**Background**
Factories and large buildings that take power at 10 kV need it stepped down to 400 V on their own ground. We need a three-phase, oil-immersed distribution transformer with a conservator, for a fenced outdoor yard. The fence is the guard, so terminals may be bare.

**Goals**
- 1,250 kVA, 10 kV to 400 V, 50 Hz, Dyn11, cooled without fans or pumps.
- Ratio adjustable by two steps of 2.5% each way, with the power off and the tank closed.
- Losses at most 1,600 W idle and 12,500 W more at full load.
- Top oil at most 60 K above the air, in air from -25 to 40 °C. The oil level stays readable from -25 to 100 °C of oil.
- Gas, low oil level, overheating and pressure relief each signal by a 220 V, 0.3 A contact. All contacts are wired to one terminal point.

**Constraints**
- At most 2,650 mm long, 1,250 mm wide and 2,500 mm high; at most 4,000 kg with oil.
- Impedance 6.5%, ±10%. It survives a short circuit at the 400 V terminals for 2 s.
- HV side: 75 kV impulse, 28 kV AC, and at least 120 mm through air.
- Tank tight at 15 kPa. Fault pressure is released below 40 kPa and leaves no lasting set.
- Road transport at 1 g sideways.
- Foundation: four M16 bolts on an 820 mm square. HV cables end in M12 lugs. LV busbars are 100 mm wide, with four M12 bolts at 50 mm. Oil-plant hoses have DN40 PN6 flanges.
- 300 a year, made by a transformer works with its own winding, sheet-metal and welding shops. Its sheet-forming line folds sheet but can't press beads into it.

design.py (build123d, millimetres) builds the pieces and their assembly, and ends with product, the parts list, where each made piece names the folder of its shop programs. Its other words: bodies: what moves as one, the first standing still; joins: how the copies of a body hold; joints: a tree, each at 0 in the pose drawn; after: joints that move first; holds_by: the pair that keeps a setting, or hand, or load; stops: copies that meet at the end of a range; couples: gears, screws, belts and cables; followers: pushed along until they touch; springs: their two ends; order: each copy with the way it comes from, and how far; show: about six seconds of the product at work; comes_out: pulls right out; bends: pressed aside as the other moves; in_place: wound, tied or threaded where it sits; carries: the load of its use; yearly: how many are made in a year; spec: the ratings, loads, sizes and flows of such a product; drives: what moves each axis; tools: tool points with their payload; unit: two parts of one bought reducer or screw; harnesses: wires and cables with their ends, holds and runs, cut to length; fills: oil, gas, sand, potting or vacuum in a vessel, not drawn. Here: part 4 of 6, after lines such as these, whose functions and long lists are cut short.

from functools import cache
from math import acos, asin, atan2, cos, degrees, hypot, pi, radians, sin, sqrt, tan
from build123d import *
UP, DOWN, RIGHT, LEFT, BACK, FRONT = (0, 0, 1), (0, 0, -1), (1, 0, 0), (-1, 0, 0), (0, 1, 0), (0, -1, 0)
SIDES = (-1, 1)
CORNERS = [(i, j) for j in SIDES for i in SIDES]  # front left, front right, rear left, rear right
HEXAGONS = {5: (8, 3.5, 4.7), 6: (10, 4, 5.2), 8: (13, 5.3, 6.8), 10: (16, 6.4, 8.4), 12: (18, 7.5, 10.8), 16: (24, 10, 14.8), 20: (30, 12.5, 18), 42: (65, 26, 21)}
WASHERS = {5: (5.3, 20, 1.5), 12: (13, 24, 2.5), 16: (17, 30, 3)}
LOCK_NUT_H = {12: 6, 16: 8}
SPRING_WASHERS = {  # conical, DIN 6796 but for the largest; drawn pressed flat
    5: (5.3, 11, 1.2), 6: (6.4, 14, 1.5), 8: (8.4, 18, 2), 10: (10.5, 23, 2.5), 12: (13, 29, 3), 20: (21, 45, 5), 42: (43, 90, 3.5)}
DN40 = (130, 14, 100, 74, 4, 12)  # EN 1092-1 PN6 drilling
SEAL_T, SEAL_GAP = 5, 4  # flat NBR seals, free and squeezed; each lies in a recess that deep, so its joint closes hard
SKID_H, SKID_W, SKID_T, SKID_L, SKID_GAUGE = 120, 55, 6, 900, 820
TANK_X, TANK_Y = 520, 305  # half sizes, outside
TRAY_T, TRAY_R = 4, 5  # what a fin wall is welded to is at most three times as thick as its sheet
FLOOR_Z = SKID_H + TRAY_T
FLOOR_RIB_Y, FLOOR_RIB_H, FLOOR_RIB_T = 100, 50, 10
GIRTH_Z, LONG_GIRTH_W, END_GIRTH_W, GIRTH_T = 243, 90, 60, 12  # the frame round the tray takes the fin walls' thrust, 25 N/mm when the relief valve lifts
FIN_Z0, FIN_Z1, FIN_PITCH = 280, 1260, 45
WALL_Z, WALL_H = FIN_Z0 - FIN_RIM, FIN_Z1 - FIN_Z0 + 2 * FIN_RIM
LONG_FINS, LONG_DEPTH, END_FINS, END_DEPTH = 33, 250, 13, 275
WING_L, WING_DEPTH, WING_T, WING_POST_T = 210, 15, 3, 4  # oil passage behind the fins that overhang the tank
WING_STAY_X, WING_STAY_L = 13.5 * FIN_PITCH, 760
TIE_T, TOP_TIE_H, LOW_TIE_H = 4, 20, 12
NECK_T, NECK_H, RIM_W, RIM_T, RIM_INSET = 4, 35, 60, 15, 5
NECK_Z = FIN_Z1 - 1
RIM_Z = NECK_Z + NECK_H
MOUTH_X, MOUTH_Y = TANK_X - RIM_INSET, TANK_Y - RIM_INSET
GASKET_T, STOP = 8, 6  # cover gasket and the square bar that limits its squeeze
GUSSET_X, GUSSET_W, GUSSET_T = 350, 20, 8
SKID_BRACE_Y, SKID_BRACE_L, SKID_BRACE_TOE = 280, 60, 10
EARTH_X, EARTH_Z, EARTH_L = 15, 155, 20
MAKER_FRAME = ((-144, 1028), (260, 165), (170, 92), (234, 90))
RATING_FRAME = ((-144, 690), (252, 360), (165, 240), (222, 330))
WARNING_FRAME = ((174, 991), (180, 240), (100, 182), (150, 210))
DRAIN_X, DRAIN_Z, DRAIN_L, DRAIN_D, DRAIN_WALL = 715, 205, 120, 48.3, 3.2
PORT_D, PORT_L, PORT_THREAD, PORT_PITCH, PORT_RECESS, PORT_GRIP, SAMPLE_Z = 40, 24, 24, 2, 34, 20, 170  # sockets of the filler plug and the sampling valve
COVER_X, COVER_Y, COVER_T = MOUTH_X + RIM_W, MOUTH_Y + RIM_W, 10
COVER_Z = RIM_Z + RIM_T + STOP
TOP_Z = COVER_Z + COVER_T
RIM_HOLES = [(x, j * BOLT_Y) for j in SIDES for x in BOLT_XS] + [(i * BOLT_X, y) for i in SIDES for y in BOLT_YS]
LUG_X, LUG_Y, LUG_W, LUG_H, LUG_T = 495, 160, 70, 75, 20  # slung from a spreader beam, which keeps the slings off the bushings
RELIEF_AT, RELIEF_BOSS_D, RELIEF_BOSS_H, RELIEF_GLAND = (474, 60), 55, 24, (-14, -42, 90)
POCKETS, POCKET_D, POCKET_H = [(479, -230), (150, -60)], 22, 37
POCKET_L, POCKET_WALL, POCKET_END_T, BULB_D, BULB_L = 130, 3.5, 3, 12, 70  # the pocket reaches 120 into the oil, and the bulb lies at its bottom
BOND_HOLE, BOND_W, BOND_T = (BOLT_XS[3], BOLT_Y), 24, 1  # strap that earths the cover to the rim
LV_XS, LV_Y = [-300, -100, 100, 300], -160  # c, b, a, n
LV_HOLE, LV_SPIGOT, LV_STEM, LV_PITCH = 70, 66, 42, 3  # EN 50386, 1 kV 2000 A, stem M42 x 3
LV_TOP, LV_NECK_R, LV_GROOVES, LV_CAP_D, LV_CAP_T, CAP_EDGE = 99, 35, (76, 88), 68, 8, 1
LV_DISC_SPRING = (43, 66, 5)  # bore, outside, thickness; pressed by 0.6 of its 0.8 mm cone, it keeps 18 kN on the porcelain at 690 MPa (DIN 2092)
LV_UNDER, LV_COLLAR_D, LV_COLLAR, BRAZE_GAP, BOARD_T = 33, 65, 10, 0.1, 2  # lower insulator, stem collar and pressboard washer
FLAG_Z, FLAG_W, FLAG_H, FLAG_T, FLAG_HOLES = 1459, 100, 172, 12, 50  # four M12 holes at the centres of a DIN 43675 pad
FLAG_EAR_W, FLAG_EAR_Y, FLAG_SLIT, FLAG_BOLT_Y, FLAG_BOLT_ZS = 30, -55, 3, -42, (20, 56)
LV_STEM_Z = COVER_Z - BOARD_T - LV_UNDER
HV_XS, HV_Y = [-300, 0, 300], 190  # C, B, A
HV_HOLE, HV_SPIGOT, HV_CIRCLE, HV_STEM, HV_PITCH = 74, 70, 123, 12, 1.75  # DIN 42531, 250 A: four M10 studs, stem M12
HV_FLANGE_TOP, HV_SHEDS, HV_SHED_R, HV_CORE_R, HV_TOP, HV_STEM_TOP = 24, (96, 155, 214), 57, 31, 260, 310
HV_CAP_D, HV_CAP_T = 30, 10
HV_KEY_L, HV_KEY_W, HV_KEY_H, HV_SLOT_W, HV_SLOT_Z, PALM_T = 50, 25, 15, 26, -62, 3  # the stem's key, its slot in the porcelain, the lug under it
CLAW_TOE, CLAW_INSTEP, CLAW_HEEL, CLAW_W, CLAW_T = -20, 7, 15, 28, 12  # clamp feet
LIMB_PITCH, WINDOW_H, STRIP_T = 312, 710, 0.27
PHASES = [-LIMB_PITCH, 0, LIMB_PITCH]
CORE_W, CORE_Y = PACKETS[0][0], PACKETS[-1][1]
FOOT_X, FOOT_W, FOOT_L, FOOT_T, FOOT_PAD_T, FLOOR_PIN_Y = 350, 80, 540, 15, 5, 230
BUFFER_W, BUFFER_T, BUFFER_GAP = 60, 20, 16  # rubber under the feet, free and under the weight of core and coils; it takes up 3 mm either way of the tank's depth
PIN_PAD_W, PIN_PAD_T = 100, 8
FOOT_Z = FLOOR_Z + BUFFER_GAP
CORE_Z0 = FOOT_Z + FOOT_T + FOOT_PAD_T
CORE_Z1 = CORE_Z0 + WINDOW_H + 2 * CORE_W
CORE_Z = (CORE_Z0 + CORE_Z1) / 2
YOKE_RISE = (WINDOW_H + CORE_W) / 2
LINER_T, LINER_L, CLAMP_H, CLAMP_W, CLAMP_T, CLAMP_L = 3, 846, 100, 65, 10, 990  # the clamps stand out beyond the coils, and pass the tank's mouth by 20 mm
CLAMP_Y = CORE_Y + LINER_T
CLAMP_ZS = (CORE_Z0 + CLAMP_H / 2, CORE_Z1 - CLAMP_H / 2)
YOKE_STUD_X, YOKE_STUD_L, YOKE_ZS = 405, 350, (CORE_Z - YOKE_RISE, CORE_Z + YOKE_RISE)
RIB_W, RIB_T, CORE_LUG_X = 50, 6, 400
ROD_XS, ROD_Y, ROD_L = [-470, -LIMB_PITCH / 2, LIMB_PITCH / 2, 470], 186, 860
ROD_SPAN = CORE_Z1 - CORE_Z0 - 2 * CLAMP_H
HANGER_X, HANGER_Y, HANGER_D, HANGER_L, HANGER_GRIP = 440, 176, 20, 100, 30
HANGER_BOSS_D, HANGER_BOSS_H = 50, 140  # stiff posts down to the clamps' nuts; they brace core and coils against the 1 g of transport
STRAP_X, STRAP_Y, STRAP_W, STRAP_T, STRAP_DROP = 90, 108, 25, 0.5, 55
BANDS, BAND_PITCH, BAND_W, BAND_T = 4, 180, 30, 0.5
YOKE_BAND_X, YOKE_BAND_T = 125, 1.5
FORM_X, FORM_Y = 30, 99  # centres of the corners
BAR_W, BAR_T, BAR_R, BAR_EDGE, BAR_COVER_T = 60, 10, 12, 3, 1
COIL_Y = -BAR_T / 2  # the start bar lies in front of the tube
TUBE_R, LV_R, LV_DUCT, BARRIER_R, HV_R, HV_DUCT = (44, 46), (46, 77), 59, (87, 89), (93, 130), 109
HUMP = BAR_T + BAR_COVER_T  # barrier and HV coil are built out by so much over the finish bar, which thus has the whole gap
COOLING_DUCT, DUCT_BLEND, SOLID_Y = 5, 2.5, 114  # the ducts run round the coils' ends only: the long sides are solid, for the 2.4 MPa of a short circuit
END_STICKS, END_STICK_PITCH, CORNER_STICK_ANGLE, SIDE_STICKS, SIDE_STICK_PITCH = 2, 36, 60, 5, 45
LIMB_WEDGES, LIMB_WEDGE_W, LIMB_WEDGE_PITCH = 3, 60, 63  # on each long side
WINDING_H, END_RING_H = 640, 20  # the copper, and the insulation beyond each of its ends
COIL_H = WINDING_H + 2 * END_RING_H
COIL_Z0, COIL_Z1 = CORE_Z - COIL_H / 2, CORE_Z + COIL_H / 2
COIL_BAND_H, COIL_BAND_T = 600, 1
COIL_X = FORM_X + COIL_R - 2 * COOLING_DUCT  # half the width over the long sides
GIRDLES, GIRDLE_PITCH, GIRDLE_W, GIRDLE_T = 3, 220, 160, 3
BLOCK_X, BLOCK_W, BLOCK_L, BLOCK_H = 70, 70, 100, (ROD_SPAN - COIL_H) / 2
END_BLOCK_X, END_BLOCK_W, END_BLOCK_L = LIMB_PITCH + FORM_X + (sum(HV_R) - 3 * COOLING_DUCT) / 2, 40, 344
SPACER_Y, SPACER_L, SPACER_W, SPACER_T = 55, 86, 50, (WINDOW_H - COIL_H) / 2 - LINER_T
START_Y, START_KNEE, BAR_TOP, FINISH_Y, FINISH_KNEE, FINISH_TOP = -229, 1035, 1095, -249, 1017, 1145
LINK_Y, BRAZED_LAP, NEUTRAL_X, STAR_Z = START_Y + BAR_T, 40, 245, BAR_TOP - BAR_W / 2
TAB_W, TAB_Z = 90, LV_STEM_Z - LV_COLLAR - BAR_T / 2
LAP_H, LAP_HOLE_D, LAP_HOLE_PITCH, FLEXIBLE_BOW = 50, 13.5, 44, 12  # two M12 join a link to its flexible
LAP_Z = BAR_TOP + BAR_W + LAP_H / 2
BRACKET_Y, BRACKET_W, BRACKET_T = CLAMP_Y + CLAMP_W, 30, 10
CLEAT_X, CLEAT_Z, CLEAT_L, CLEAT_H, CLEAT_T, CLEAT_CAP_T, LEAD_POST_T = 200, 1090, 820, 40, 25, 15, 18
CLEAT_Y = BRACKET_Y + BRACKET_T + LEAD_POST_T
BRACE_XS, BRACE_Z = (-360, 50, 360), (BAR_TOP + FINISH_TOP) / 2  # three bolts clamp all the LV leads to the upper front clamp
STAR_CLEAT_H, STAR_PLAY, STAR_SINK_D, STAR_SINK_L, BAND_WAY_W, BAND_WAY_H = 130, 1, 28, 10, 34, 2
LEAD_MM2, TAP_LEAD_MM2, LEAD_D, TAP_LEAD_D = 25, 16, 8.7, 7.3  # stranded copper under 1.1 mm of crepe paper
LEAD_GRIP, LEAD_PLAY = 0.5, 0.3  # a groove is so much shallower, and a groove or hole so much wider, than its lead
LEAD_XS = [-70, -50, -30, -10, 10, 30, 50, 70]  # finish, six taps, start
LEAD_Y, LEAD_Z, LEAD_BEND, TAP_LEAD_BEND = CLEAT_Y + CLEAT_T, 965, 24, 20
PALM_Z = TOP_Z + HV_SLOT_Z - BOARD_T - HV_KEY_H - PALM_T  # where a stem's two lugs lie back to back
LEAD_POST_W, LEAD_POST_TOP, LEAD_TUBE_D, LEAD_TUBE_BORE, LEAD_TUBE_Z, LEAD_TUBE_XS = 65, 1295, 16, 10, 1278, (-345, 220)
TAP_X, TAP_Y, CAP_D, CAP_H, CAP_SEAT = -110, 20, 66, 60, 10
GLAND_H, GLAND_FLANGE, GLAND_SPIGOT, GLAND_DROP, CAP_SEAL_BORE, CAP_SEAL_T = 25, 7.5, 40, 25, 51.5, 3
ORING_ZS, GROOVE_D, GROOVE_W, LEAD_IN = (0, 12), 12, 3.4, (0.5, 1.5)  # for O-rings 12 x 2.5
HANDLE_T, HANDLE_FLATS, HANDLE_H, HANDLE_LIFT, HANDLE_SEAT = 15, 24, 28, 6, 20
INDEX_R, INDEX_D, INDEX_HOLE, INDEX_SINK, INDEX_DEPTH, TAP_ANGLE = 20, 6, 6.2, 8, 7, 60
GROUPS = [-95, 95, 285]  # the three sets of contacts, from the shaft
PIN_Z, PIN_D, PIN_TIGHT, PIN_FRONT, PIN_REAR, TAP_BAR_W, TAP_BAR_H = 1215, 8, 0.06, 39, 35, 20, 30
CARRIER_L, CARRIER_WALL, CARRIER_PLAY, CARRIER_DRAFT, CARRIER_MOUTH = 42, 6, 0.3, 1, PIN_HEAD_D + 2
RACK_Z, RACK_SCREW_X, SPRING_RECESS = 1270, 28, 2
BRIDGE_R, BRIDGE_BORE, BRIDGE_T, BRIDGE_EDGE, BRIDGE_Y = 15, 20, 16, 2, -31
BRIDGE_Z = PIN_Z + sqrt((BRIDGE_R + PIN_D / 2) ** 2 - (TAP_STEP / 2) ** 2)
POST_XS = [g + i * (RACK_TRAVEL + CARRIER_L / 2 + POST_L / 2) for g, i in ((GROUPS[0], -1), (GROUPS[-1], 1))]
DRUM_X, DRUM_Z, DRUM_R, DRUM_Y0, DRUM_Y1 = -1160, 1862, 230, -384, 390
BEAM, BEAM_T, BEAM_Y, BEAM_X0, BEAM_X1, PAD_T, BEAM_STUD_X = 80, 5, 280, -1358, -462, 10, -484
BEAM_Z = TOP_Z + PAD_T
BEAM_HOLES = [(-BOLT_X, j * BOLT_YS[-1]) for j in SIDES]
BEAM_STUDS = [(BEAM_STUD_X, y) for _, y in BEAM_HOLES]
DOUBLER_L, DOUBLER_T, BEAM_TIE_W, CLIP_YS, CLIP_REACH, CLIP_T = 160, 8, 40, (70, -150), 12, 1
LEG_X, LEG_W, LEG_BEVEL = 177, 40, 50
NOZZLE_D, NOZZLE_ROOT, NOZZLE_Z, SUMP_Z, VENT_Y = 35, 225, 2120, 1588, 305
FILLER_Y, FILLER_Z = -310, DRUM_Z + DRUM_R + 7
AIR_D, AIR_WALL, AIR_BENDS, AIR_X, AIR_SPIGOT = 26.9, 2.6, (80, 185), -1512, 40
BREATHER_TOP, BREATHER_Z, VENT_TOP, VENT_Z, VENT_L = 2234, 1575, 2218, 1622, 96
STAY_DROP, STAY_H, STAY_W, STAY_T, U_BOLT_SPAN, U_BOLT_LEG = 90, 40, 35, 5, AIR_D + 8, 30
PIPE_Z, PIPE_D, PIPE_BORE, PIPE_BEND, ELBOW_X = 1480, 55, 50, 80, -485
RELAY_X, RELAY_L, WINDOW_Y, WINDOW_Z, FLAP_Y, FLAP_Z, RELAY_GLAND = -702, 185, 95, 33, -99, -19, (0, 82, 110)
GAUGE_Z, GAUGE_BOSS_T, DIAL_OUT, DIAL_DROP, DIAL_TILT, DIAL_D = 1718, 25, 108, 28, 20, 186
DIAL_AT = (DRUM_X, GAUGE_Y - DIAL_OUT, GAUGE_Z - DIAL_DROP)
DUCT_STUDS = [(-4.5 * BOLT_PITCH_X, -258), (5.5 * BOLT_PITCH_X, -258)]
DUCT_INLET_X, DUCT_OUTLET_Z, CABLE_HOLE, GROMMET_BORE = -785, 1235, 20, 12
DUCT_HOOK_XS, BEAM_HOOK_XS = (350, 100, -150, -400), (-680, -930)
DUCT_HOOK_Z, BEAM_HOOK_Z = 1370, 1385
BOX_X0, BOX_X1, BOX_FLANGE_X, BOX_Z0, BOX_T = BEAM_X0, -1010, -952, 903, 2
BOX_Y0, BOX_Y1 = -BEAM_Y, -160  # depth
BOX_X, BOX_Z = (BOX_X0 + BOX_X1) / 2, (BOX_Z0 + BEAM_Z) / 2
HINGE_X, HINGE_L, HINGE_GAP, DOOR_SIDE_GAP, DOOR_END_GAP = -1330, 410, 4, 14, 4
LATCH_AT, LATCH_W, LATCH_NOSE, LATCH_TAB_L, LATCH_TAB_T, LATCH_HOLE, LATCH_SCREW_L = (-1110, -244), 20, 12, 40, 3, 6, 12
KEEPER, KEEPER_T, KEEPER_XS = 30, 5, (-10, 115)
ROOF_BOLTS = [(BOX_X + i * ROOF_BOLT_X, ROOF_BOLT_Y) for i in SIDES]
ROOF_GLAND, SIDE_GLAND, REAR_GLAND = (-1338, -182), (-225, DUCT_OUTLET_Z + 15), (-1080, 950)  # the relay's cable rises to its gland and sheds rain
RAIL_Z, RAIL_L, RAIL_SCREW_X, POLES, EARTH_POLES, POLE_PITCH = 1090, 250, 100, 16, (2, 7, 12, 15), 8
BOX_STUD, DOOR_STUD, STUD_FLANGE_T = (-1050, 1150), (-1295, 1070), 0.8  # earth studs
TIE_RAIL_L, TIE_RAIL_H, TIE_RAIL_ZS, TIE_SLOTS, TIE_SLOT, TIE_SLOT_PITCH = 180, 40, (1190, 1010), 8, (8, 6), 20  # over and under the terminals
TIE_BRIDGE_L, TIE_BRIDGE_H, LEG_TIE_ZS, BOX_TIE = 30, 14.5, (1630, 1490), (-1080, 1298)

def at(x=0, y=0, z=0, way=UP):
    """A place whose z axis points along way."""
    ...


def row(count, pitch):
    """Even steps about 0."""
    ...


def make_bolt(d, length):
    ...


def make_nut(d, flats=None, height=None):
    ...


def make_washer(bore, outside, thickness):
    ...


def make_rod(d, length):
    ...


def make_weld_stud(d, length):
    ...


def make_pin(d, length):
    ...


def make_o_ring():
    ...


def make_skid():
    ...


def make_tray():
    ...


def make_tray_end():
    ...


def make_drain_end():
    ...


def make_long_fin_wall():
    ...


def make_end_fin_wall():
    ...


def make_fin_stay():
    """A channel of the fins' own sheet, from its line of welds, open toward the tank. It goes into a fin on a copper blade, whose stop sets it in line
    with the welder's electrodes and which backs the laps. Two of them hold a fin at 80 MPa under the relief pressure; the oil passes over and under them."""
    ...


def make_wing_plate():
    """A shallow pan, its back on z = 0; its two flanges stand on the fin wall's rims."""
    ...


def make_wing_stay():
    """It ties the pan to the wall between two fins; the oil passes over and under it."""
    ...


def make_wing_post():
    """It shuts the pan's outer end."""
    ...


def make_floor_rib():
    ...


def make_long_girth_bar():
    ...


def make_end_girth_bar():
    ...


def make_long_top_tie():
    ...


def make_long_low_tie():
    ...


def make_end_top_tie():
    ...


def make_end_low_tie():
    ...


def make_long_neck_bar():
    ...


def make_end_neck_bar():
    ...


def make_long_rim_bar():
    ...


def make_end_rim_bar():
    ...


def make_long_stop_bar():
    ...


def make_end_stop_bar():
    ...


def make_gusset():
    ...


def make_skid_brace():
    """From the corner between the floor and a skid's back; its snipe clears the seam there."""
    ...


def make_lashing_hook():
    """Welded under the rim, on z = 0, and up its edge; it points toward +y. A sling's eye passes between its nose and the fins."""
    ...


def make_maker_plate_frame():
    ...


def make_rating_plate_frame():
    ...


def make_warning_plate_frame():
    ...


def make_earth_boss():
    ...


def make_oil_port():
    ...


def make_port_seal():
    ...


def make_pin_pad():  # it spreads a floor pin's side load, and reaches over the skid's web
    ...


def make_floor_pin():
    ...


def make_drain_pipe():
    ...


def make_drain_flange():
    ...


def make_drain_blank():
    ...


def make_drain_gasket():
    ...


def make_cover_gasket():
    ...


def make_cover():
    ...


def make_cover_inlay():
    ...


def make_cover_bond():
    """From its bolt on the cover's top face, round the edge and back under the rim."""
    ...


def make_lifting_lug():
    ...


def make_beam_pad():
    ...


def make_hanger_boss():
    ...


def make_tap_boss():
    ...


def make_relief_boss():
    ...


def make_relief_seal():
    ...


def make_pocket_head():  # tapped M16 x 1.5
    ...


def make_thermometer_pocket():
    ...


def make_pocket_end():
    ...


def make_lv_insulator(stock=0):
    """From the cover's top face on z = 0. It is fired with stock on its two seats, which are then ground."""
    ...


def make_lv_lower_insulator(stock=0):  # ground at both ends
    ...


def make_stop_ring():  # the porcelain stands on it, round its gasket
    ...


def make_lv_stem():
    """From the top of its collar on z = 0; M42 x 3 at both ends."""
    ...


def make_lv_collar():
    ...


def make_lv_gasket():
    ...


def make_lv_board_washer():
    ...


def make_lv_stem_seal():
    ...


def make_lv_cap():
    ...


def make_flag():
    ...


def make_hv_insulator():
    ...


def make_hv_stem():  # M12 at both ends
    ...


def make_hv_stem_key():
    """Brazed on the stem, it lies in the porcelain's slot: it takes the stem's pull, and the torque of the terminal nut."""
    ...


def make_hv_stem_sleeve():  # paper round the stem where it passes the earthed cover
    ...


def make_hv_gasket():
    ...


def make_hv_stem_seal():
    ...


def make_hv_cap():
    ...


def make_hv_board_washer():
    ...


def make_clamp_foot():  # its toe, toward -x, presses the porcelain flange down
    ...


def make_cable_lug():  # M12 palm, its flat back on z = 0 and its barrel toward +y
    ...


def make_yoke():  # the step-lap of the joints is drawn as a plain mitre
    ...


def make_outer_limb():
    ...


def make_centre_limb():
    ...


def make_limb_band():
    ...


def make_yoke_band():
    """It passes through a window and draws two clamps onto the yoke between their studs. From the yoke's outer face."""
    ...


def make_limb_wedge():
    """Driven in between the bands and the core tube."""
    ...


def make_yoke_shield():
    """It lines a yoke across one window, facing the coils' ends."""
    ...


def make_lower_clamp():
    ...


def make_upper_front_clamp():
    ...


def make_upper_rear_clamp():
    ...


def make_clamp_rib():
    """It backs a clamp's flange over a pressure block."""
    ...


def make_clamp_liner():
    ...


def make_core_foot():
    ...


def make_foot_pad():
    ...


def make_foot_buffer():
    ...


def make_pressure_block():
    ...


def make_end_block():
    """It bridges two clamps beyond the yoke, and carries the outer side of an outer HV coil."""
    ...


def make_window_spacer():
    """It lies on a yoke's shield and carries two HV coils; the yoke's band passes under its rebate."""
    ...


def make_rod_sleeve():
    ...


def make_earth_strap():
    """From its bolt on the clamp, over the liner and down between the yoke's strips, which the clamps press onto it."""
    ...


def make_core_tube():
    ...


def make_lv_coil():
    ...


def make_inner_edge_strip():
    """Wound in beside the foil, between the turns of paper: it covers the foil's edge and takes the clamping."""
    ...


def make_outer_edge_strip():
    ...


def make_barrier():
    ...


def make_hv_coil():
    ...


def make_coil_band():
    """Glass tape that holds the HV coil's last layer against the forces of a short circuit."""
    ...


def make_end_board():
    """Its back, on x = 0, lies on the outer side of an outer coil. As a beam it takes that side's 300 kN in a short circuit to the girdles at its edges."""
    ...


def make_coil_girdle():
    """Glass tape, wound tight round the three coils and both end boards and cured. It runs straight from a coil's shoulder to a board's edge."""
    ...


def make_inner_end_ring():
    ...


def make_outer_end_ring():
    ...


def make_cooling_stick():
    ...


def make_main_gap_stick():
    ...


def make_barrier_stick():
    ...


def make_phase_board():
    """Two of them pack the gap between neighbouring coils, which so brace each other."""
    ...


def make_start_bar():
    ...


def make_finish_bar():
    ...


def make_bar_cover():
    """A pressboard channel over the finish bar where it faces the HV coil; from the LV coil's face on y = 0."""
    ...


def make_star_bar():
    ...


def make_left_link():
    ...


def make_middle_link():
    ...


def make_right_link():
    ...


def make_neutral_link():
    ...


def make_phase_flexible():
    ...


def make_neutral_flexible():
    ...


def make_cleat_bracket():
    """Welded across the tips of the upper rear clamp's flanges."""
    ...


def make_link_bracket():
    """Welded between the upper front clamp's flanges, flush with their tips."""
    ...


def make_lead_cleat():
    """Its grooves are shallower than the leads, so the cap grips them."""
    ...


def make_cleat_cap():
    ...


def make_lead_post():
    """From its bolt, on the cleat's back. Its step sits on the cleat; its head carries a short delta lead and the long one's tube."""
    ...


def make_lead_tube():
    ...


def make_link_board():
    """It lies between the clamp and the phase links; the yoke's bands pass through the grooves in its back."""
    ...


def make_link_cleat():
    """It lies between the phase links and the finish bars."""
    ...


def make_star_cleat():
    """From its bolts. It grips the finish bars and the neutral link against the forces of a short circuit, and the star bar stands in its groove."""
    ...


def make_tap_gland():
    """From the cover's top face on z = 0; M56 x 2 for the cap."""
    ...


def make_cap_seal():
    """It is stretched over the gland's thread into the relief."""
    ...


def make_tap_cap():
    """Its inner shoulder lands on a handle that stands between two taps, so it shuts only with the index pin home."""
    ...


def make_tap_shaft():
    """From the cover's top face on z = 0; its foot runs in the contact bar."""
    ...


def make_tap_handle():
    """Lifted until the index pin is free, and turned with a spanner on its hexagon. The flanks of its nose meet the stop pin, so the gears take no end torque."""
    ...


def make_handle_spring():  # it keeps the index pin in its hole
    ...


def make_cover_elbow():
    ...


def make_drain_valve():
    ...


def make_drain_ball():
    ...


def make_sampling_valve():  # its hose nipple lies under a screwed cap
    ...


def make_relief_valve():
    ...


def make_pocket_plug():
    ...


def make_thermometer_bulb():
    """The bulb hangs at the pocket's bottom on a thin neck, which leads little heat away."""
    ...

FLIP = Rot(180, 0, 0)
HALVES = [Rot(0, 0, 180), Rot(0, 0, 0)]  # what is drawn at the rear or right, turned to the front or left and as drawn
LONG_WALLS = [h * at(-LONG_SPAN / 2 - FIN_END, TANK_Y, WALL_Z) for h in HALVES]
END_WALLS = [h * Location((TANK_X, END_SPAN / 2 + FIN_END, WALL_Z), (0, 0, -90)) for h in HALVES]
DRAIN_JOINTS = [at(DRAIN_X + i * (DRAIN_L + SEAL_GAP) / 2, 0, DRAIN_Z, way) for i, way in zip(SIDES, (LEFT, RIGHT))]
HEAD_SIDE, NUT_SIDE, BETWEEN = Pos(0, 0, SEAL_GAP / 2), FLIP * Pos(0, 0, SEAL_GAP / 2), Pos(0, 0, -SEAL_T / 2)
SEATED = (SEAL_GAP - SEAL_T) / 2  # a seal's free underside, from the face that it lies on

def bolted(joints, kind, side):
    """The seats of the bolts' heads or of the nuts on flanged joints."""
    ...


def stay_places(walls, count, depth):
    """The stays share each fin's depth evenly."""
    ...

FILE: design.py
def stick_places(radius, sides=False):
    """The duct strips on one layer of the three coils: round the ends, and in the gap between the windings also along the long sides."""
    hump = HUMP * (radius >= LV_R[1])
    spots = [(x, y, j * 90) for j, y in zip(SIDES, (-FORM_Y - hump, FORM_Y)) for x in row(END_STICKS, END_STICK_PITCH)]
    spots += [(i * FORM_X, j * FORM_Y, j * (90 - i * (90 - CORNER_STICK_ANGLE))) for i, j in CORNERS]
    spots += [(i * (FORM_X - COOLING_DUCT), y, 90 - 90 * i) for i in SIDES for y in row(SIDE_STICKS, SIDE_STICK_PITCH)] * sides
    return [Location((phase + x, COIL_Y + y, COIL_Z0), (0, 0, turn)) * Pos(radius, 0) for phase in PHASES for x, y, turn in spots]


def groove_y(d):
    """The middle of the cleat's groove for a lead."""
    return LEAD_Y - (d - LEAD_GRIP) / 2


def each(places, piece, lift=0):
    """A copy at each place, lifted along that place's z."""
    return [place * Pos(0, 0, lift) * piece for place in places]


NUT_H = {d: sizes[2] for d, sizes in HEXAGONS.items()}
WASHER_T = {d: sizes[2] for d, sizes in WASHERS.items()}
CONE_T = {d: sizes[2] for d, sizes in SPRING_WASHERS.items()}
COVER_BOLTS = [hole for hole in RIM_HOLES if hole not in BEAM_HOLES + [BOND_HOLE]]
UNDER_RIM = [at(x, y, RIM_Z, DOWN) for x, y in COVER_BOLTS]
PORTS = [at(TRAY_T - TANK_X - PORT_L, 0, SAMPLE_Z, LEFT), at(DRUM_X, FILLER_Y, FILLER_Z)]
LV_SEATS = [at(x, LV_Y, TOP_Z) for x in LV_XS]
LV_TAILS = [at(x, LV_Y, TAB_Z - BAR_T / 2, DOWN) for x in LV_XS]
HV_SEATS = [at(x, HV_Y, TOP_Z) for x in HV_XS]
HV_HEADS = [seat * Pos(0, 0, HV_TOP) for seat in HV_SEATS]
HV_TAILS = [at(x, HV_Y, PALM_Z + PALM_T) * Rot(0, 180, 0) for x in HV_XS]
LINK_LUGS = [at(x, HV_Y, PALM_Z) for x in HV_XS]
START_LUGS = [lug * Rot(0, 180, degrees(atan2(phase + LEAD_XS[-1] - x, groove_y(LEAD_D) - HV_Y))) for lug, x, phase in zip(LINK_LUGS, HV_XS, PHASES)]  # each faces its lead
HV_STUDS = [seat * Rot(0, 0, 45 + 90 * k) * Pos(HV_CIRCLE / 2, 0) for seat in HV_SEATS for k in range(4)]
HV_PALM = HV_CAP_T + NUT_H[12] + LOCK_NUT_H[12]  # where the site's lug lies on the two locked nuts, from the porcelain
FLAG_BOLTS = [at(x, LV_Y + FLAG_BOLT_Y, FLAG_Z + z, RIGHT) for x in LV_XS for z in FLAG_BOLT_ZS]
LIMBS, COILS = ([at(x, y, COIL_Z0) for x in PHASES] for y in (0, COIL_Y))
END_RINGS = [at(x, COIL_Y, z) for x in PHASES for z in (COIL_Z0, COIL_Z1 - END_RING_H)]
COIL_ENDS = [at(z=CORE_Z, way=way) for way in (UP, DOWN)]  # what is drawn under the coils, as drawn and turned over
BLOCKS = [end * Pos(x + i * BLOCK_X, j * (CLAMP_Y + BLOCK_L / 2), -ROD_SPAN / 2) for end in COIL_ENDS for x in PHASES for i, j in CORNERS]
END_BLOCKS = [end * Location((i * END_BLOCK_X, 0, -ROD_SPAN / 2), 90) for end in COIL_ENDS for i in SIDES]
SPACERS = [end * h * Pos(LIMB_PITCH / 2, j * SPACER_Y, LINER_T - WINDOW_H / 2) for end in COIL_ENDS for h in HALVES for j in SIDES]
WEDGES = [at(i * (CORE_W / 2 + BAND_T), y, 0, (i, 0, 0)) for i in SIDES for y in row(LIMB_WEDGES, LIMB_WEDGE_PITCH)]
WEDGES += [at(y=j * (CORE_Y + BAND_T), way=(0, j, 0)) * Rot(0, 0, 90) for j in SIDES]
RIBS = [at(x + i * BLOCK_X, j * (CLAMP_Y + CLAMP_T), z, (0, j, 0)) for z in CLAMP_ZS for j in SIDES for x in PHASES for i in SIDES]
YOKE_STUDS = [at(i * YOKE_STUD_X, 0, z, BACK) for z in YOKE_ZS for i in SIDES]
YOKE_NUTS = [at(i * YOKE_STUD_X, j * (CLAMP_Y + CLAMP_T), z, (0, j, 0)) for z in YOKE_ZS for i, j in CORNERS]
FLOOR_PINS = [at(i * FOOT_X, i * FLOOR_PIN_Y, FLOOR_Z) for i in SIDES]
FOOT_BOLTS = [at(i * FOOT_X, j * HANGER_Y, CORE_Z0 + CLAMP_T) for i, j in CORNERS]
RODS = [at(x, j * ROD_Y, CORE_Z) for j in SIDES for x in ROD_XS]
ROD_NUTS = [rod * turn * Pos(0, 0, ROD_SPAN / 2 + CLAMP_T) for turn in (FLIP, Rot(0, 0, 0)) for rod in RODS]
HANGERS = [at(i * HANGER_X, j * HANGER_Y, CORE_Z1) for i, j in CORNERS]
LAPS = [at(x + i * LAP_HOLE_PITCH / 2, y, LAP_Z, FRONT) for x, y in zip(LV_XS, [LINK_Y - BAR_T / 2] * 3 + [FINISH_Y - BAR_T / 2]) for i in SIDES]
LAP_BACKS = [lap * FLIP for lap in LAPS]
CLEAT_BOLTS = [at(i * CLEAT_X, CLEAT_Y + CLEAT_T + CLEAT_CAP_T, CLEAT_Z, BACK) for i in SIDES]
BRACE_BOLTS = [at(x, FINISH_Y - BAR_T / 2 - CLEAT_T + STAR_SINK_L, BRACE_Z, FRONT) for x in BRACE_XS]
TAP = at(TAP_X, TAP_Y, TOP_Z)
POSTS = [at(TAP_X + x, TAP_Y, PIN_Z) for x in POST_XS]
BRIDGES = [at(TAP_X + g, TAP_Y + BRIDGE_Y, BRIDGE_Z) for g in GROUPS]
RACK_SCREWS = [at(TAP_X + g + i * RACK_SCREW_X, TAP_Y + BRIDGE_Y, RACK_Z) for g in GROUPS for i in SIDES]
RACK_NUTS = [screw * FLIP * Pos(0, 0, CARRIER_WALL - (RACK_SCREW_X - 4 - CARRIER_L / 2) * tan(radians(CARRIER_DRAFT))) for screw in RACK_SCREWS]
BEAM_NUTS = [at(x, y, BEAM_Z + BEAM_T + DOUBLER_T) for x, y in BEAM_HOLES + BEAM_STUDS]
CLIPS = [at(DUCT_INLET_X + CLIP_REACH, y, BEAM_Z + BEAM_T) for y in CLIP_YS]
U_BOLTS = [at(AIR_X, y, DRUM_Z - STAY_DROP, BACK) for y in (0, VENT_Y)]
STAY_NUTS = [u * Pos(i * U_BOLT_SPAN / 2, 0, AIR_D / 2 + STAY_T) for u in U_BOLTS for i in SIDES]
DIAL = Location(DIAL_AT, (90 + DIAL_TILT, 0, 0))
RELAY = at(RELAY_X, 0, PIPE_Z)
VENT_VALVE = at(AIR_X, VENT_Y, VENT_Z, FRONT) * Rot(0, 0, 90)
RAIL = at(BOX_X, BOX_Y1 - BOX_T, RAIL_Z, FRONT)
POLE_XS = [(k - (POLES - 1) / 2) * POLE_PITCH for k in range(POLES)]
EARTH_STUDS = [at(BOX_STUD[0], BOX_Y1 - BOX_T, BOX_STUD[1], FRONT), at(DOOR_STUD[0], BOX_Y0 + BOX_T, DOOR_STUD[1], BACK)]
RING_LUGS = [stud * Location((0, 0, STUD_FLANGE_T), turn) for stud, turn in zip(EARTH_STUDS, (90, 0))]
GLANDS, SITE_GLAND = [at(*ROOF_GLAND, BEAM_Z), at(BOX_X1, *SIDE_GLAND, RIGHT)], at(REAR_GLAND[0], BOX_Y1, REAR_GLAND[1], BACK)
HINGE, LATCH = at(HINGE_X, BOX_Y0, BOX_Z), at(*LATCH_AT, BOX_Z0 + BOX_T)
KEEPER_AT = LATCH * Pos(0, LATCH_NOSE + KEEPER_T) * HALVES[0]
CABINET_NUTS = [at(x, y, BEAM_Z + BEAM_T) for x, y in ROOF_BOLTS]
CAPILLARY_HOOKS = [at(x, -BEAM_Y, DUCT_HOOK_Z) for x in DUCT_HOOK_XS] + [at(x, BEAM_T - BEAM_Y, BEAM_HOOK_Z) for x in BEAM_HOOK_XS]
TIE_RAILS = [at(BOX_X, BOX_Y1 - BOX_T, z, FRONT) for z in TIE_RAIL_ZS]
TIE_BRIDGES = [place * Rot(0, 0, 90) for place in (  # on the outer side and the back of the front left leg, and on the cabinet's back
    at(DRUM_X - LEG_X - LEG_W / 2, BEAM / 2 - BEAM_Y, LEG_TIE_ZS[0], LEFT), at(ROOF_GLAND[0], BEAM - BEAM_Y, LEG_TIE_ZS[1], BACK), at(BOX_TIE[0], BOX_Y1, BOX_TIE[1], BACK))]

if __name__ == "__main__":
    nut = {d: make_nut(d) for d in HEXAGONS}
    lock_nut = {d: make_nut(d, height=height) for d, height in LOCK_NUT_H.items()}
    washer = {d: make_washer(*sizes) for d, sizes in WASHERS.items()}
    cone = {d: make_washer(*sizes) for d, sizes in SPRING_WASHERS.items()}
    flange_bolt, cover_bolt, cleat_bolt, lifting_lug = make_bolt(12, 45), make_bolt(12, 50), make_bolt(10, 80), make_lifting_lug()
    assembly = Compound(children=[
        at(z=SKID_H) * make_tray(),  # Tray
        *each([h * Location(((SKID_GAUGE - SKID_W) / 2, 0, SKID_H / 2), (0, 0, -90)) for h in HALVES], make_skid()),  # Skid
        *each([h * at((SKID_GAUGE - SKID_W) / 2, j * SKID_BRACE_Y, SKID_H) for h in HALVES for j in SIDES], make_skid_brace()),  # Skid brace
        *each([at(0, j * FLOOR_RIB_Y, SKID_H - FLOOR_RIB_H) for j in SIDES], make_floor_rib()),  # Floor rib
        at(-TANK_X, 0, FLOOR_Z) * make_tray_end(),  # Tray end
        at(TANK_X - TRAY_T, 0, FLOOR_Z) * make_drain_end(),  # Drain end
        *each(LONG_WALLS, make_long_fin_wall()),  # Long fin wall
        *each(END_WALLS, make_end_fin_wall()),  # End fin wall
        *each(stay_places(LONG_WALLS, LONG_FINS, LONG_DEPTH) + stay_places(END_WALLS, END_FINS, END_DEPTH), make_fin_stay()),  # Fin stay
        *each([at(i * (TANK_X + WING_L / 2), j * (TANK_Y - WING_DEPTH), WALL_Z + WALL_H / 2, (0, j, 0)) * HALVES[i > 0] for i, j in CORNERS], make_wing_plate()),  # Wing plate
        *each([at(i * WING_STAY_X, j * (TANK_Y - WING_DEPTH / 2), WALL_Z + (WALL_H - WING_STAY_L) / 2) for i, j in CORNERS], make_wing_stay()),  # Wing stay
        *each([at(i * (TANK_X + WING_L + WING_POST_T / 2), j * (TANK_Y - WING_DEPTH / 2), WALL_Z) for i, j in CORNERS], make_wing_post()),  # Wing post
        *each([h * at(0, TANK_Y + LONG_GIRTH_W / 2, GIRTH_Z) for h in HALVES], make_long_girth_bar()),  # Long girth bar
        *each([h * at(TANK_X + END_GIRTH_W / 2, 0, GIRTH_Z) for h in HALVES], make_end_girth_bar()),  # End girth bar
        *each([at(0, j * (TANK_Y + LONG_DEPTH + TIE_T / 2), FIN_Z1 - TOP_TIE_H) for j in SIDES], make_long_top_tie()),  # Long top tie
        *each([at(0, j * (TANK_Y + LONG_DEPTH + TIE_T / 2), FIN_Z0) for j in SIDES], make_long_low_tie()),  # Long low tie
        *each([at(i * (TANK_X + END_DEPTH + TIE_T / 2), 0, FIN_Z1 - TOP_TIE_H) for i in SIDES], make_end_top_tie()),  # End top tie
        *each([at(i * (TANK_X + END_DEPTH + TIE_T / 2), 0, FIN_Z0) for i in SIDES], make_end_low_tie()),  # End low tie
        *each([at(0, j * (TANK_Y - NECK_T / 2), NECK_Z) for j in SIDES], make_long_neck_bar()),  # Long neck bar
        *each([at(i * (TANK_X - NECK_T / 2), 0, NECK_Z) for i in SIDES], make_end_neck_bar()),  # End neck bar
        *each([h * at(0, MOUTH_Y + RIM_W / 2, RIM_Z) for h in HALVES], make_long_rim_bar()),  # Long rim bar
        *each([h * at(MOUTH_X + RIM_W / 2, 0, RIM_Z) for h in HALVES], make_end_rim_bar()),  # End rim bar
        *each([at(0, j * (COVER_Y - STOP / 2), COVER_Z - STOP) for j in SIDES], make_long_stop_bar()),  # Long stop bar
        *each([at(i * (COVER_X - STOP / 2), 0, COVER_Z - STOP) for i in SIDES], make_end_stop_bar()),  # End stop bar
        *each([at(i * GUSSET_X, j * (TANK_Y + GUSSET_W / 2), FLOOR_Z) for i, j in CORNERS], make_gusset()),  # Gusset
        *each([h * at(i * GUSSET_X, TANK_Y, RIM_Z) for h in HALVES for i in SIDES], make_lashing_hook()),  # Lashing hook
        at(MAKER_FRAME[0][0], -TANK_Y - LONG_DEPTH, MAKER_FRAME[0][1], FRONT) * make_maker_plate_frame(),  # Maker plate frame
        at(RATING_FRAME[0][0], -TANK_Y - LONG_DEPTH, RATING_FRAME[0][1], FRONT) * make_rating_plate_frame(),  # Rating plate frame
        at(WARNING_FRAME[0][0], -TANK_Y - LONG_DEPTH, WARNING_FRAME[0][1], FRONT) * make_warning_plate_frame(),  # Warning plate frame
        at(EARTH_X, -TANK_Y, EARTH_Z, FRONT) * make_earth_boss(),  # Earth boss
        at(EARTH_X, -TANK_Y - EARTH_L, EARTH_Z, FRONT) * washer[12],  # Earth washer
        at(EARTH_X, -TANK_Y - EARTH_L - WASHER_T[12], EARTH_Z, FRONT) * make_bolt(12, 16),  # Earth bolt
        *each(FLOOR_PINS, make_pin_pad()),  # Pin pad
        *each(FLOOR_PINS, make_floor_pin(), PIN_PAD_T),  # Floor pin
        at(TANK_X - TRAY_T, 0, DRAIN_Z, RIGHT) * make_drain_pipe(),  # Drain pipe
        DRAIN_JOINTS[0] * HEAD_SIDE * make_drain_flange(),  # Drain flange
        DRAIN_JOINTS[1] * HEAD_SIDE * make_drain_blank(),  # Drain blank
        *each([j * BETWEEN for j in DRAIN_JOINTS], make_drain_gasket()),  # Drain gasket
        at(DRAIN_X, 0, DRAIN_Z) * make_drain_valve(),  # Drain valve
        at(DRAIN_X, 0, DRAIN_Z) * make_drain_ball(),  # Drain ball
        *each(bolted(DRAIN_JOINTS, DN40, HEAD_SIDE), flange_bolt),  # Drain bolt
        *each(bolted(DRAIN_JOINTS, DN40, NUT_SIDE), nut[12]),  # Drain nut
        *each(PORTS, make_oil_port(), -PORT_L),  # Oil port
        *each(PORTS, make_port_seal(), SEATED - SEAL_GAP),  # Port seal
        PORTS[0] * make_sampling_valve(),  # Sampling valve

        at(z=COVER_Z - (STOP + GASKET_T) / 2) * make_cover_gasket(),  # Cover gasket
        at(z=COVER_Z) * make_cover(),  # Cover
        at(0, LV_Y, COVER_Z) * make_cover_inlay(),  # Cover inlay
        *each([at(x, y, TOP_Z) for x, y in COVER_BOLTS], cover_bolt),  # Cover bolt
        *each(UNDER_RIM, washer[12]),  # Cover washer
        *each(UNDER_RIM, nut[12], WASHER_T[12]),  # Cover nut
        at(*BOND_HOLE, TOP_Z) * make_cover_bond(),  # Cover bond
        at(*BOND_HOLE, TOP_Z + BOND_T) * cover_bolt,  # Bond bolt
        at(*BOND_HOLE, RIM_Z - BOND_T, DOWN) * cone[12],  # Bond washer
        at(*BOND_HOLE, RIM_Z - BOND_T - CONE_T[12], DOWN) * nut[12],  # Bond nut
        *each([at(i * LUG_X, j * LUG_Y, TOP_Z) for i, j in CORNERS], lifting_lug),  # Lifting lug
        *each([at((BEAM_X1 - COVER_X) / 2, y, TOP_Z) for _, y in BEAM_HOLES], make_beam_pad()),  # Beam pad
        *each([at(x, y, BEAM_Z) for x, y in BEAM_STUDS], make_weld_stud(12, 30)),  # Beam stud
        *each([at(x, y, TOP_Z) for x, y in DUCT_STUDS], make_weld_stud(12, 25)),  # Cover stud
        *each([h * FLIP for h in HANGERS], make_hanger_boss(), CORE_Z1 - COVER_Z),  # Hanger boss
        *each([p * FLIP for p in POSTS], make_tap_boss(), PIN_Z - COVER_Z),  # Tap boss
        at(*RELIEF_AT, TOP_Z) * make_relief_boss(),  # Relief boss
        at(*RELIEF_AT, TOP_Z + RELIEF_BOSS_H + SEATED - SEAL_GAP) * make_relief_seal(),  # Relief seal
        at(*RELIEF_AT, TOP_Z + RELIEF_BOSS_H) * make_relief_valve(),  # Relief valve
        *each([at(x, y, TOP_Z, DOWN) for x, y in POCKETS], make_thermometer_pocket()),  # Thermometer pocket
        *each([at(x, y, TOP_Z, DOWN) for x, y in POCKETS], make_pocket_end(), POCKET_L),  # Pocket end
        *each([at(x, y, TOP_Z) for x, y in POCKETS], make_pocket_head()),  # Pocket head
        at(*POCKETS[0], TOP_Z + POCKET_H) * make_thermometer_bulb(),  # Thermometer bulb
        at(*POCKETS[1], TOP_Z + POCKET_H) * make_pocket_plug(),  # Pocket plug
        at(ELBOW_X, 0, PIPE_Z) * make_cover_elbow(),  # Cover elbow

        *each(LV_SEATS, make_lv_gasket(), SEATED),  # LV gasket
        *each(LV_SEATS + HV_SEATS, make_stop_ring()),  # Stop ring
        *each(LV_SEATS, make_lv_insulator()),  # LV insulator
        *each(LV_SEATS, make_lv_board_washer(), -COVER_T - BOARD_T),  # LV board washer
        *each(LV_SEATS, make_lv_lower_insulator(), -COVER_T - BOARD_T),  # LV lower insulator
        *each(LV_SEATS, make_lv_stem(), LV_STEM_Z - TOP_Z),  # LV stem
        *each(LV_SEATS, make_lv_collar(), LV_STEM_Z - LV_COLLAR - TOP_Z),  # LV collar
        *each(LV_SEATS, make_lv_stem_seal(), LV_TOP + SEATED),  # LV stem seal
        *each(LV_SEATS, make_lv_cap(), LV_TOP),  # LV cap
        *each(LV_SEATS, make_washer(*LV_DISC_SPRING), LV_TOP + LV_CAP_T),  # LV cap washer
        *each(LV_SEATS, nut[LV_STEM], LV_TOP + LV_CAP_T + LV_DISC_SPRING[2]),  # LV nut
        *each(LV_TAILS, cone[LV_STEM]),  # LV spring washer
        *each(LV_TAILS, nut[LV_STEM], CONE_T[LV_STEM]),  # LV nut
        *each(LV_SEATS, make_flag(), FLAG_Z - TOP_Z),  # Flag
        *each(FLAG_BOLTS, make_bolt(10, 50), FLAG_EAR_W / 2),  # Flag bolt
        *each([b * FLIP for b in FLAG_BOLTS], cone[10], FLAG_EAR_W / 2),  # Flag washer
        *each([b * FLIP for b in FLAG_BOLTS], nut[10], FLAG_EAR_W / 2 + CONE_T[10]),  # Flag nut
        *each(HV_SEATS, make_hv_gasket(), SEATED),  # HV gasket
        *each(HV_SEATS, make_hv_insulator()),  # HV insulator
        *each(HV_SEATS, make_hv_stem(), HV_STEM_TOP),  # HV stem
        *each(HV_TAILS, make_hv_stem_key(), -HV_KEY_H),  # HV stem key
        *each(HV_SEATS, make_hv_stem_sleeve(), HV_SLOT_Z),  # HV stem sleeve
        *each(HV_HEADS, make_hv_stem_seal(), SEATED),  # HV stem seal
        *each(HV_SEATS, make_hv_board_washer(), HV_SLOT_Z - BOARD_T),  # HV board washer
        *each(HV_HEADS, make_hv_cap()),  # HV cap
        *each(HV_HEADS, nut[12], HV_CAP_T),  # HV nut
        *each(HV_HEADS, lock_nut[12], HV_CAP_T + NUT_H[12]),  # HV lock nut
        *each(HV_HEADS, washer[12], HV_PALM),  # HV washer
        *each(HV_HEADS, cone[12], HV_PALM + WASHER_T[12]),  # HV spring washer
        *each(HV_HEADS, nut[12], HV_PALM + WASHER_T[12] + CONE_T[12]),  # HV terminal nut

        *each(LINK_LUGS + START_LUGS, make_cable_lug()),  # Cable lug
        *each(HV_TAILS, cone[12], 2 * PALM_T),  # HV spring washer
        *each(HV_TAILS, nut[12], 2 * PALM_T + CONE_T[12]),  # HV nut
        *each(HV_TAILS, lock_nut[12], 2 * PALM_T + CONE_T[12] + NUT_H[12]),  # HV lock nut
        *each(HV_STUDS, make_weld_stud(10, 50)),  # Bushing stud
        *each(HV_STUDS, make_clamp_foot(), HV_FLANGE_TOP),  # Clamp foot
        *each(HV_STUDS, nut[10], HV_FLANGE_TOP + CLAW_T),  # Clamp foot nut

        *each(COIL_ENDS, make_yoke(), -YOKE_RISE),  # Yoke
        *each([h * at(LIMB_PITCH, 0, CORE_Z) for h in HALVES], make_outer_limb()),  # Outer limb
        at(z=CORE_Z) * make_centre_limb(),  # Centre limb
        *each([at(x, 0, CORE_Z + z) for x in PHASES for z in row(BANDS, BAND_PITCH)], make_limb_band()),  # Limb band
        *each([at(x, 0, CORE_Z) * wedge for x in PHASES for wedge in WEDGES], make_limb_wedge()),  # Limb wedge
        *each([at(i * LIMB_PITCH / 2, 0, CORE_Z + k * WINDOW_H / 2, (0, 0, -k)) for i, k in CORNERS], make_yoke_shield()),  # Yoke shield
        *each([at(0, j * CORE_Y, z, (0, j, 0)) for z in YOKE_ZS for j in SIDES], make_clamp_liner()),  # Clamp liner
        *each([h * at(0, CLAMP_Y, CLAMP_ZS[0]) for h in HALVES], make_lower_clamp()),  # Lower clamp
        HALVES[0] * at(0, CLAMP_Y, CLAMP_ZS[1]) * make_upper_front_clamp(),  # Upper front clamp
        at(0, CLAMP_Y, CLAMP_ZS[1]) * make_upper_rear_clamp(),  # Upper rear clamp
        *each(RIBS, make_clamp_rib()),  # Clamp rib
        *each([at(i * CORE_LUG_X, j * (BRACKET_Y - LUG_W / 2), CORE_Z1) for i, j in CORNERS], lifting_lug),  # Lifting lug
        *each([at(i * YOKE_BAND_X, 0, z, way) for z, way in ((CORE_Z0, UP), (CORE_Z1, DOWN)) for i in SIDES], make_yoke_band()),  # Yoke band
        *each(YOKE_STUDS, make_rod(16, YOKE_STUD_L), YOKE_STUD_L / 2),  # Yoke stud
        *each(YOKE_NUTS, washer[16]),  # Yoke washer
        *each(YOKE_NUTS, nut[16], WASHER_T[16]),  # Yoke nut
        *each(YOKE_NUTS, lock_nut[16], WASHER_T[16] + NUT_H[16]),  # Yoke lock nut
        *each([at(i * FOOT_X, j * FLOOR_RIB_Y, (FLOOR_Z + FOOT_Z - BUFFER_T) / 2) for i in SIDES for j in SIDES], make_foot_buffer()),  # Foot buffer
        *each([at(i * FOOT_X, 0, FOOT_Z) for i in SIDES], make_core_foot()),  # Core foot
        *each([at(i * FOOT_X, 0, FOOT_Z + FOOT_T) for i in SIDES], make_foot_pad()),  # Foot pad
        *each(FOOT_BOLTS, cone[12]),  # Foot washer
        *each(FOOT_BOLTS, make_bolt(12, 35), CONE_T[12]),  # Foot bolt
        *each(BLOCKS, make_pressure_block()),  # Pressure block
        *each(END_BLOCKS, make_end_block()),  # End block
        *each(SPACERS, make_window_spacer()),  # Window spacer
        *each(RODS, make_rod(12, ROD_L), ROD_L / 2),  # Tie rod
        *each(RODS, make_rod_sleeve(), -ROD_SPAN / 2),  # Rod sleeve
        *each(ROD_NUTS, washer[12]),  # Tie rod washer
        *each(ROD_NUTS, nut[12], WASHER_T[12]),  # Tie rod nut
        *each(ROD_NUTS, lock_nut[12], WASHER_T[12] + NUT_H[12]),  # Tie rod lock nut
        *each(HANGERS, make_rod(HANGER_D, HANGER_L), COVER_Z - HANGER_BOSS_H + HANGER_GRIP - CORE_Z1),  # Hanger rod
        *each([h * FLIP for h in HANGERS], cone[HANGER_D], CLAMP_T),  # Hanger washer
        *each(HANGERS + [h * FLIP * Pos(0, 0, CLAMP_T + CONE_T[HANGER_D]) for h in HANGERS], nut[HANGER_D]),  # Hanger nut
        at(STRAP_X, HANGER_Y, CORE_Z1) * make_earth_strap(),  # Earth strap
        at(STRAP_X, HANGER_Y, CORE_Z1 + STRAP_T) * cone[8],  # Strap washer
        at(STRAP_X, HANGER_Y, CORE_Z1 + STRAP_T + CONE_T[8]) * make_bolt(8, 25),  # Strap bolt
        at(STRAP_X, HANGER_Y, CORE_Z1 - CLAMP_T, DOWN) * nut[8],  # Strap nut

        *each(LIMBS, make_core_tube()),  # Core tube
        *each(LIMBS, make_start_bar()),  # Start bar
        *each(COILS, make_lv_coil(), END_RING_H),  # LV coil
        *each(END_RINGS, make_inner_edge_strip()),  # Inner edge strip
        *each(END_RINGS, make_outer_edge_strip()),  # Outer edge strip
        *each(LIMBS, make_finish_bar()),  # Finish bar
        *each([at(x, COIL_Y - FORM_Y - LV_R[1], CORE_Z) for x in PHASES], make_bar_cover()),  # Bar cover
        *each(COILS, make_barrier()),  # Barrier
        *each(COILS, make_hv_coil(), END_RING_H),  # HV coil
        *each(COILS, make_coil_band(), (COIL_H - COIL_BAND_H) / 2),  # Coil band
        *each(END_RINGS, make_inner_end_ring()),  # Inner end ring
        *each(END_RINGS, make_outer_end_ring()),  # Outer end ring
        *each(stick_places(LV_DUCT) + stick_places(HV_DUCT), make_cooling_stick()),  # Cooling stick
        *each(stick_places(LV_R[1], sides=True), make_main_gap_stick()),  # Main gap stick
        *each(stick_places(BARRIER_R[1], sides=True), make_barrier_stick()),  # Barrier stick
        *each([at(x + i * COIL_X, COIL_Y, CORE_Z, (i, 0, 0)) for x in PHASES for i in SIDES][1:-1], make_phase_board()),  # Phase board
        *each([at(0, COIL_Y, CORE_Z - COIL_BAND_H / 2) * h * Pos(LIMB_PITCH + COIL_X, 0) for h in HALVES], make_end_board()),  # End board
        *each([at(0, COIL_Y, CORE_Z + z) for z in row(GIRDLES, GIRDLE_PITCH)], make_coil_girdle()),  # Coil girdle
        at(0, FINISH_Y - BAR_T / 2, STAR_Z, FRONT) * make_star_bar(),  # Star bar
        at(LV_XS[0], LINK_Y, LAP_Z, FRONT) * make_left_link(),  # Left link
        at(LV_XS[1], LINK_Y, LAP_Z, FRONT) * make_middle_link(),  # Middle link
        at(LV_XS[2], LINK_Y, LAP_Z, FRONT) * make_right_link(),  # Right link
        at(LV_XS[3], FINISH_Y, LAP_Z, FRONT) * make_neutral_link(),  # Neutral link
        *each([at(x, LV_Y, TAB_Z) for x in LV_XS[:3]], make_phase_flexible()),  # Phase flexible
        at(LV_XS[3], LV_Y, TAB_Z) * make_neutral_flexible(),  # Neutral flexible
        *each(LAPS + LAP_BACKS, cone[12], BAR_T),  # Link washer
        *each(LAPS, make_bolt(12, 40), BAR_T + CONE_T[12]),  # Link bolt
        *each(LAP_BACKS, nut[12], BAR_T + CONE_T[12]),  # Link nut
        *each([at(i * CLEAT_X, BRACKET_Y + BRACKET_T, CLAMP_ZS[1], FRONT) for i in SIDES], make_cleat_bracket()),  # Cleat bracket
        *each([at(i * CLEAT_X, CLEAT_Y, CLEAT_Z) for i in SIDES], make_lead_post()),  # Lead post
        at(LEAD_TUBE_XS[0], LEAD_Y, LEAD_TUBE_Z, RIGHT) * make_lead_tube(),  # Lead tube
        at(0, CLEAT_Y, CLEAT_Z, BACK) * make_lead_cleat(),  # Lead cleat
        at(0, CLEAT_Y + CLEAT_T, CLEAT_Z, BACK) * make_cleat_cap(),  # Cleat cap
        *each([at(x, BRACKET_T - BRACKET_Y, CLAMP_ZS[1], FRONT) for x in BRACE_XS], make_link_bracket()),  # Link bracket
        at(0, -BRACKET_Y, CLAMP_ZS[1], FRONT) * make_link_board(),  # Link board
        at(0, LINK_Y - BAR_T / 2, BRACE_Z, FRONT) * make_link_cleat(),  # Link cleat
        at(0, FINISH_Y - BAR_T / 2, BRACE_Z, FRONT) * make_star_cleat(),  # Star cleat
        *each(CLEAT_BOLTS + BRACE_BOLTS, cone[10]),  # Cleat washer
        *each(CLEAT_BOLTS, cleat_bolt, CONE_T[10]),  # Cleat bolt
        *each(BRACE_BOLTS, cleat_bolt, CONE_T[10]),  # Link cleat bolt

        TAP * make_tap_gland(),  # Tap gland
        TAP * Pos(0, 0, (GLAND_FLANGE + CAP_SEAT - CAP_SEAL_T) / 2) * make_cap_seal(),  # Cap seal
        TAP * Pos(0, 0, CAP_SEAT) * make_tap_cap(),  # Tap cap
        TAP * make_tap_shaft(),  # Tap shaft
        *each([TAP * Pos(0, 0, z) for z in ORING_ZS], make_o_ring()),  # Shaft O-ring
        TAP * Pos(0, 0, GLAND_H) * make_tap_handle(),  # Tap handle
        TAP * Pos(0, 0, GLAND_H + HANDLE_SEAT) * make_handle_spring(),  # Handle spring
        TAP * Pos(INDEX_R, 0, GLAND_H - 5) * make_pin(INDEX_D, 20),  # Index pin
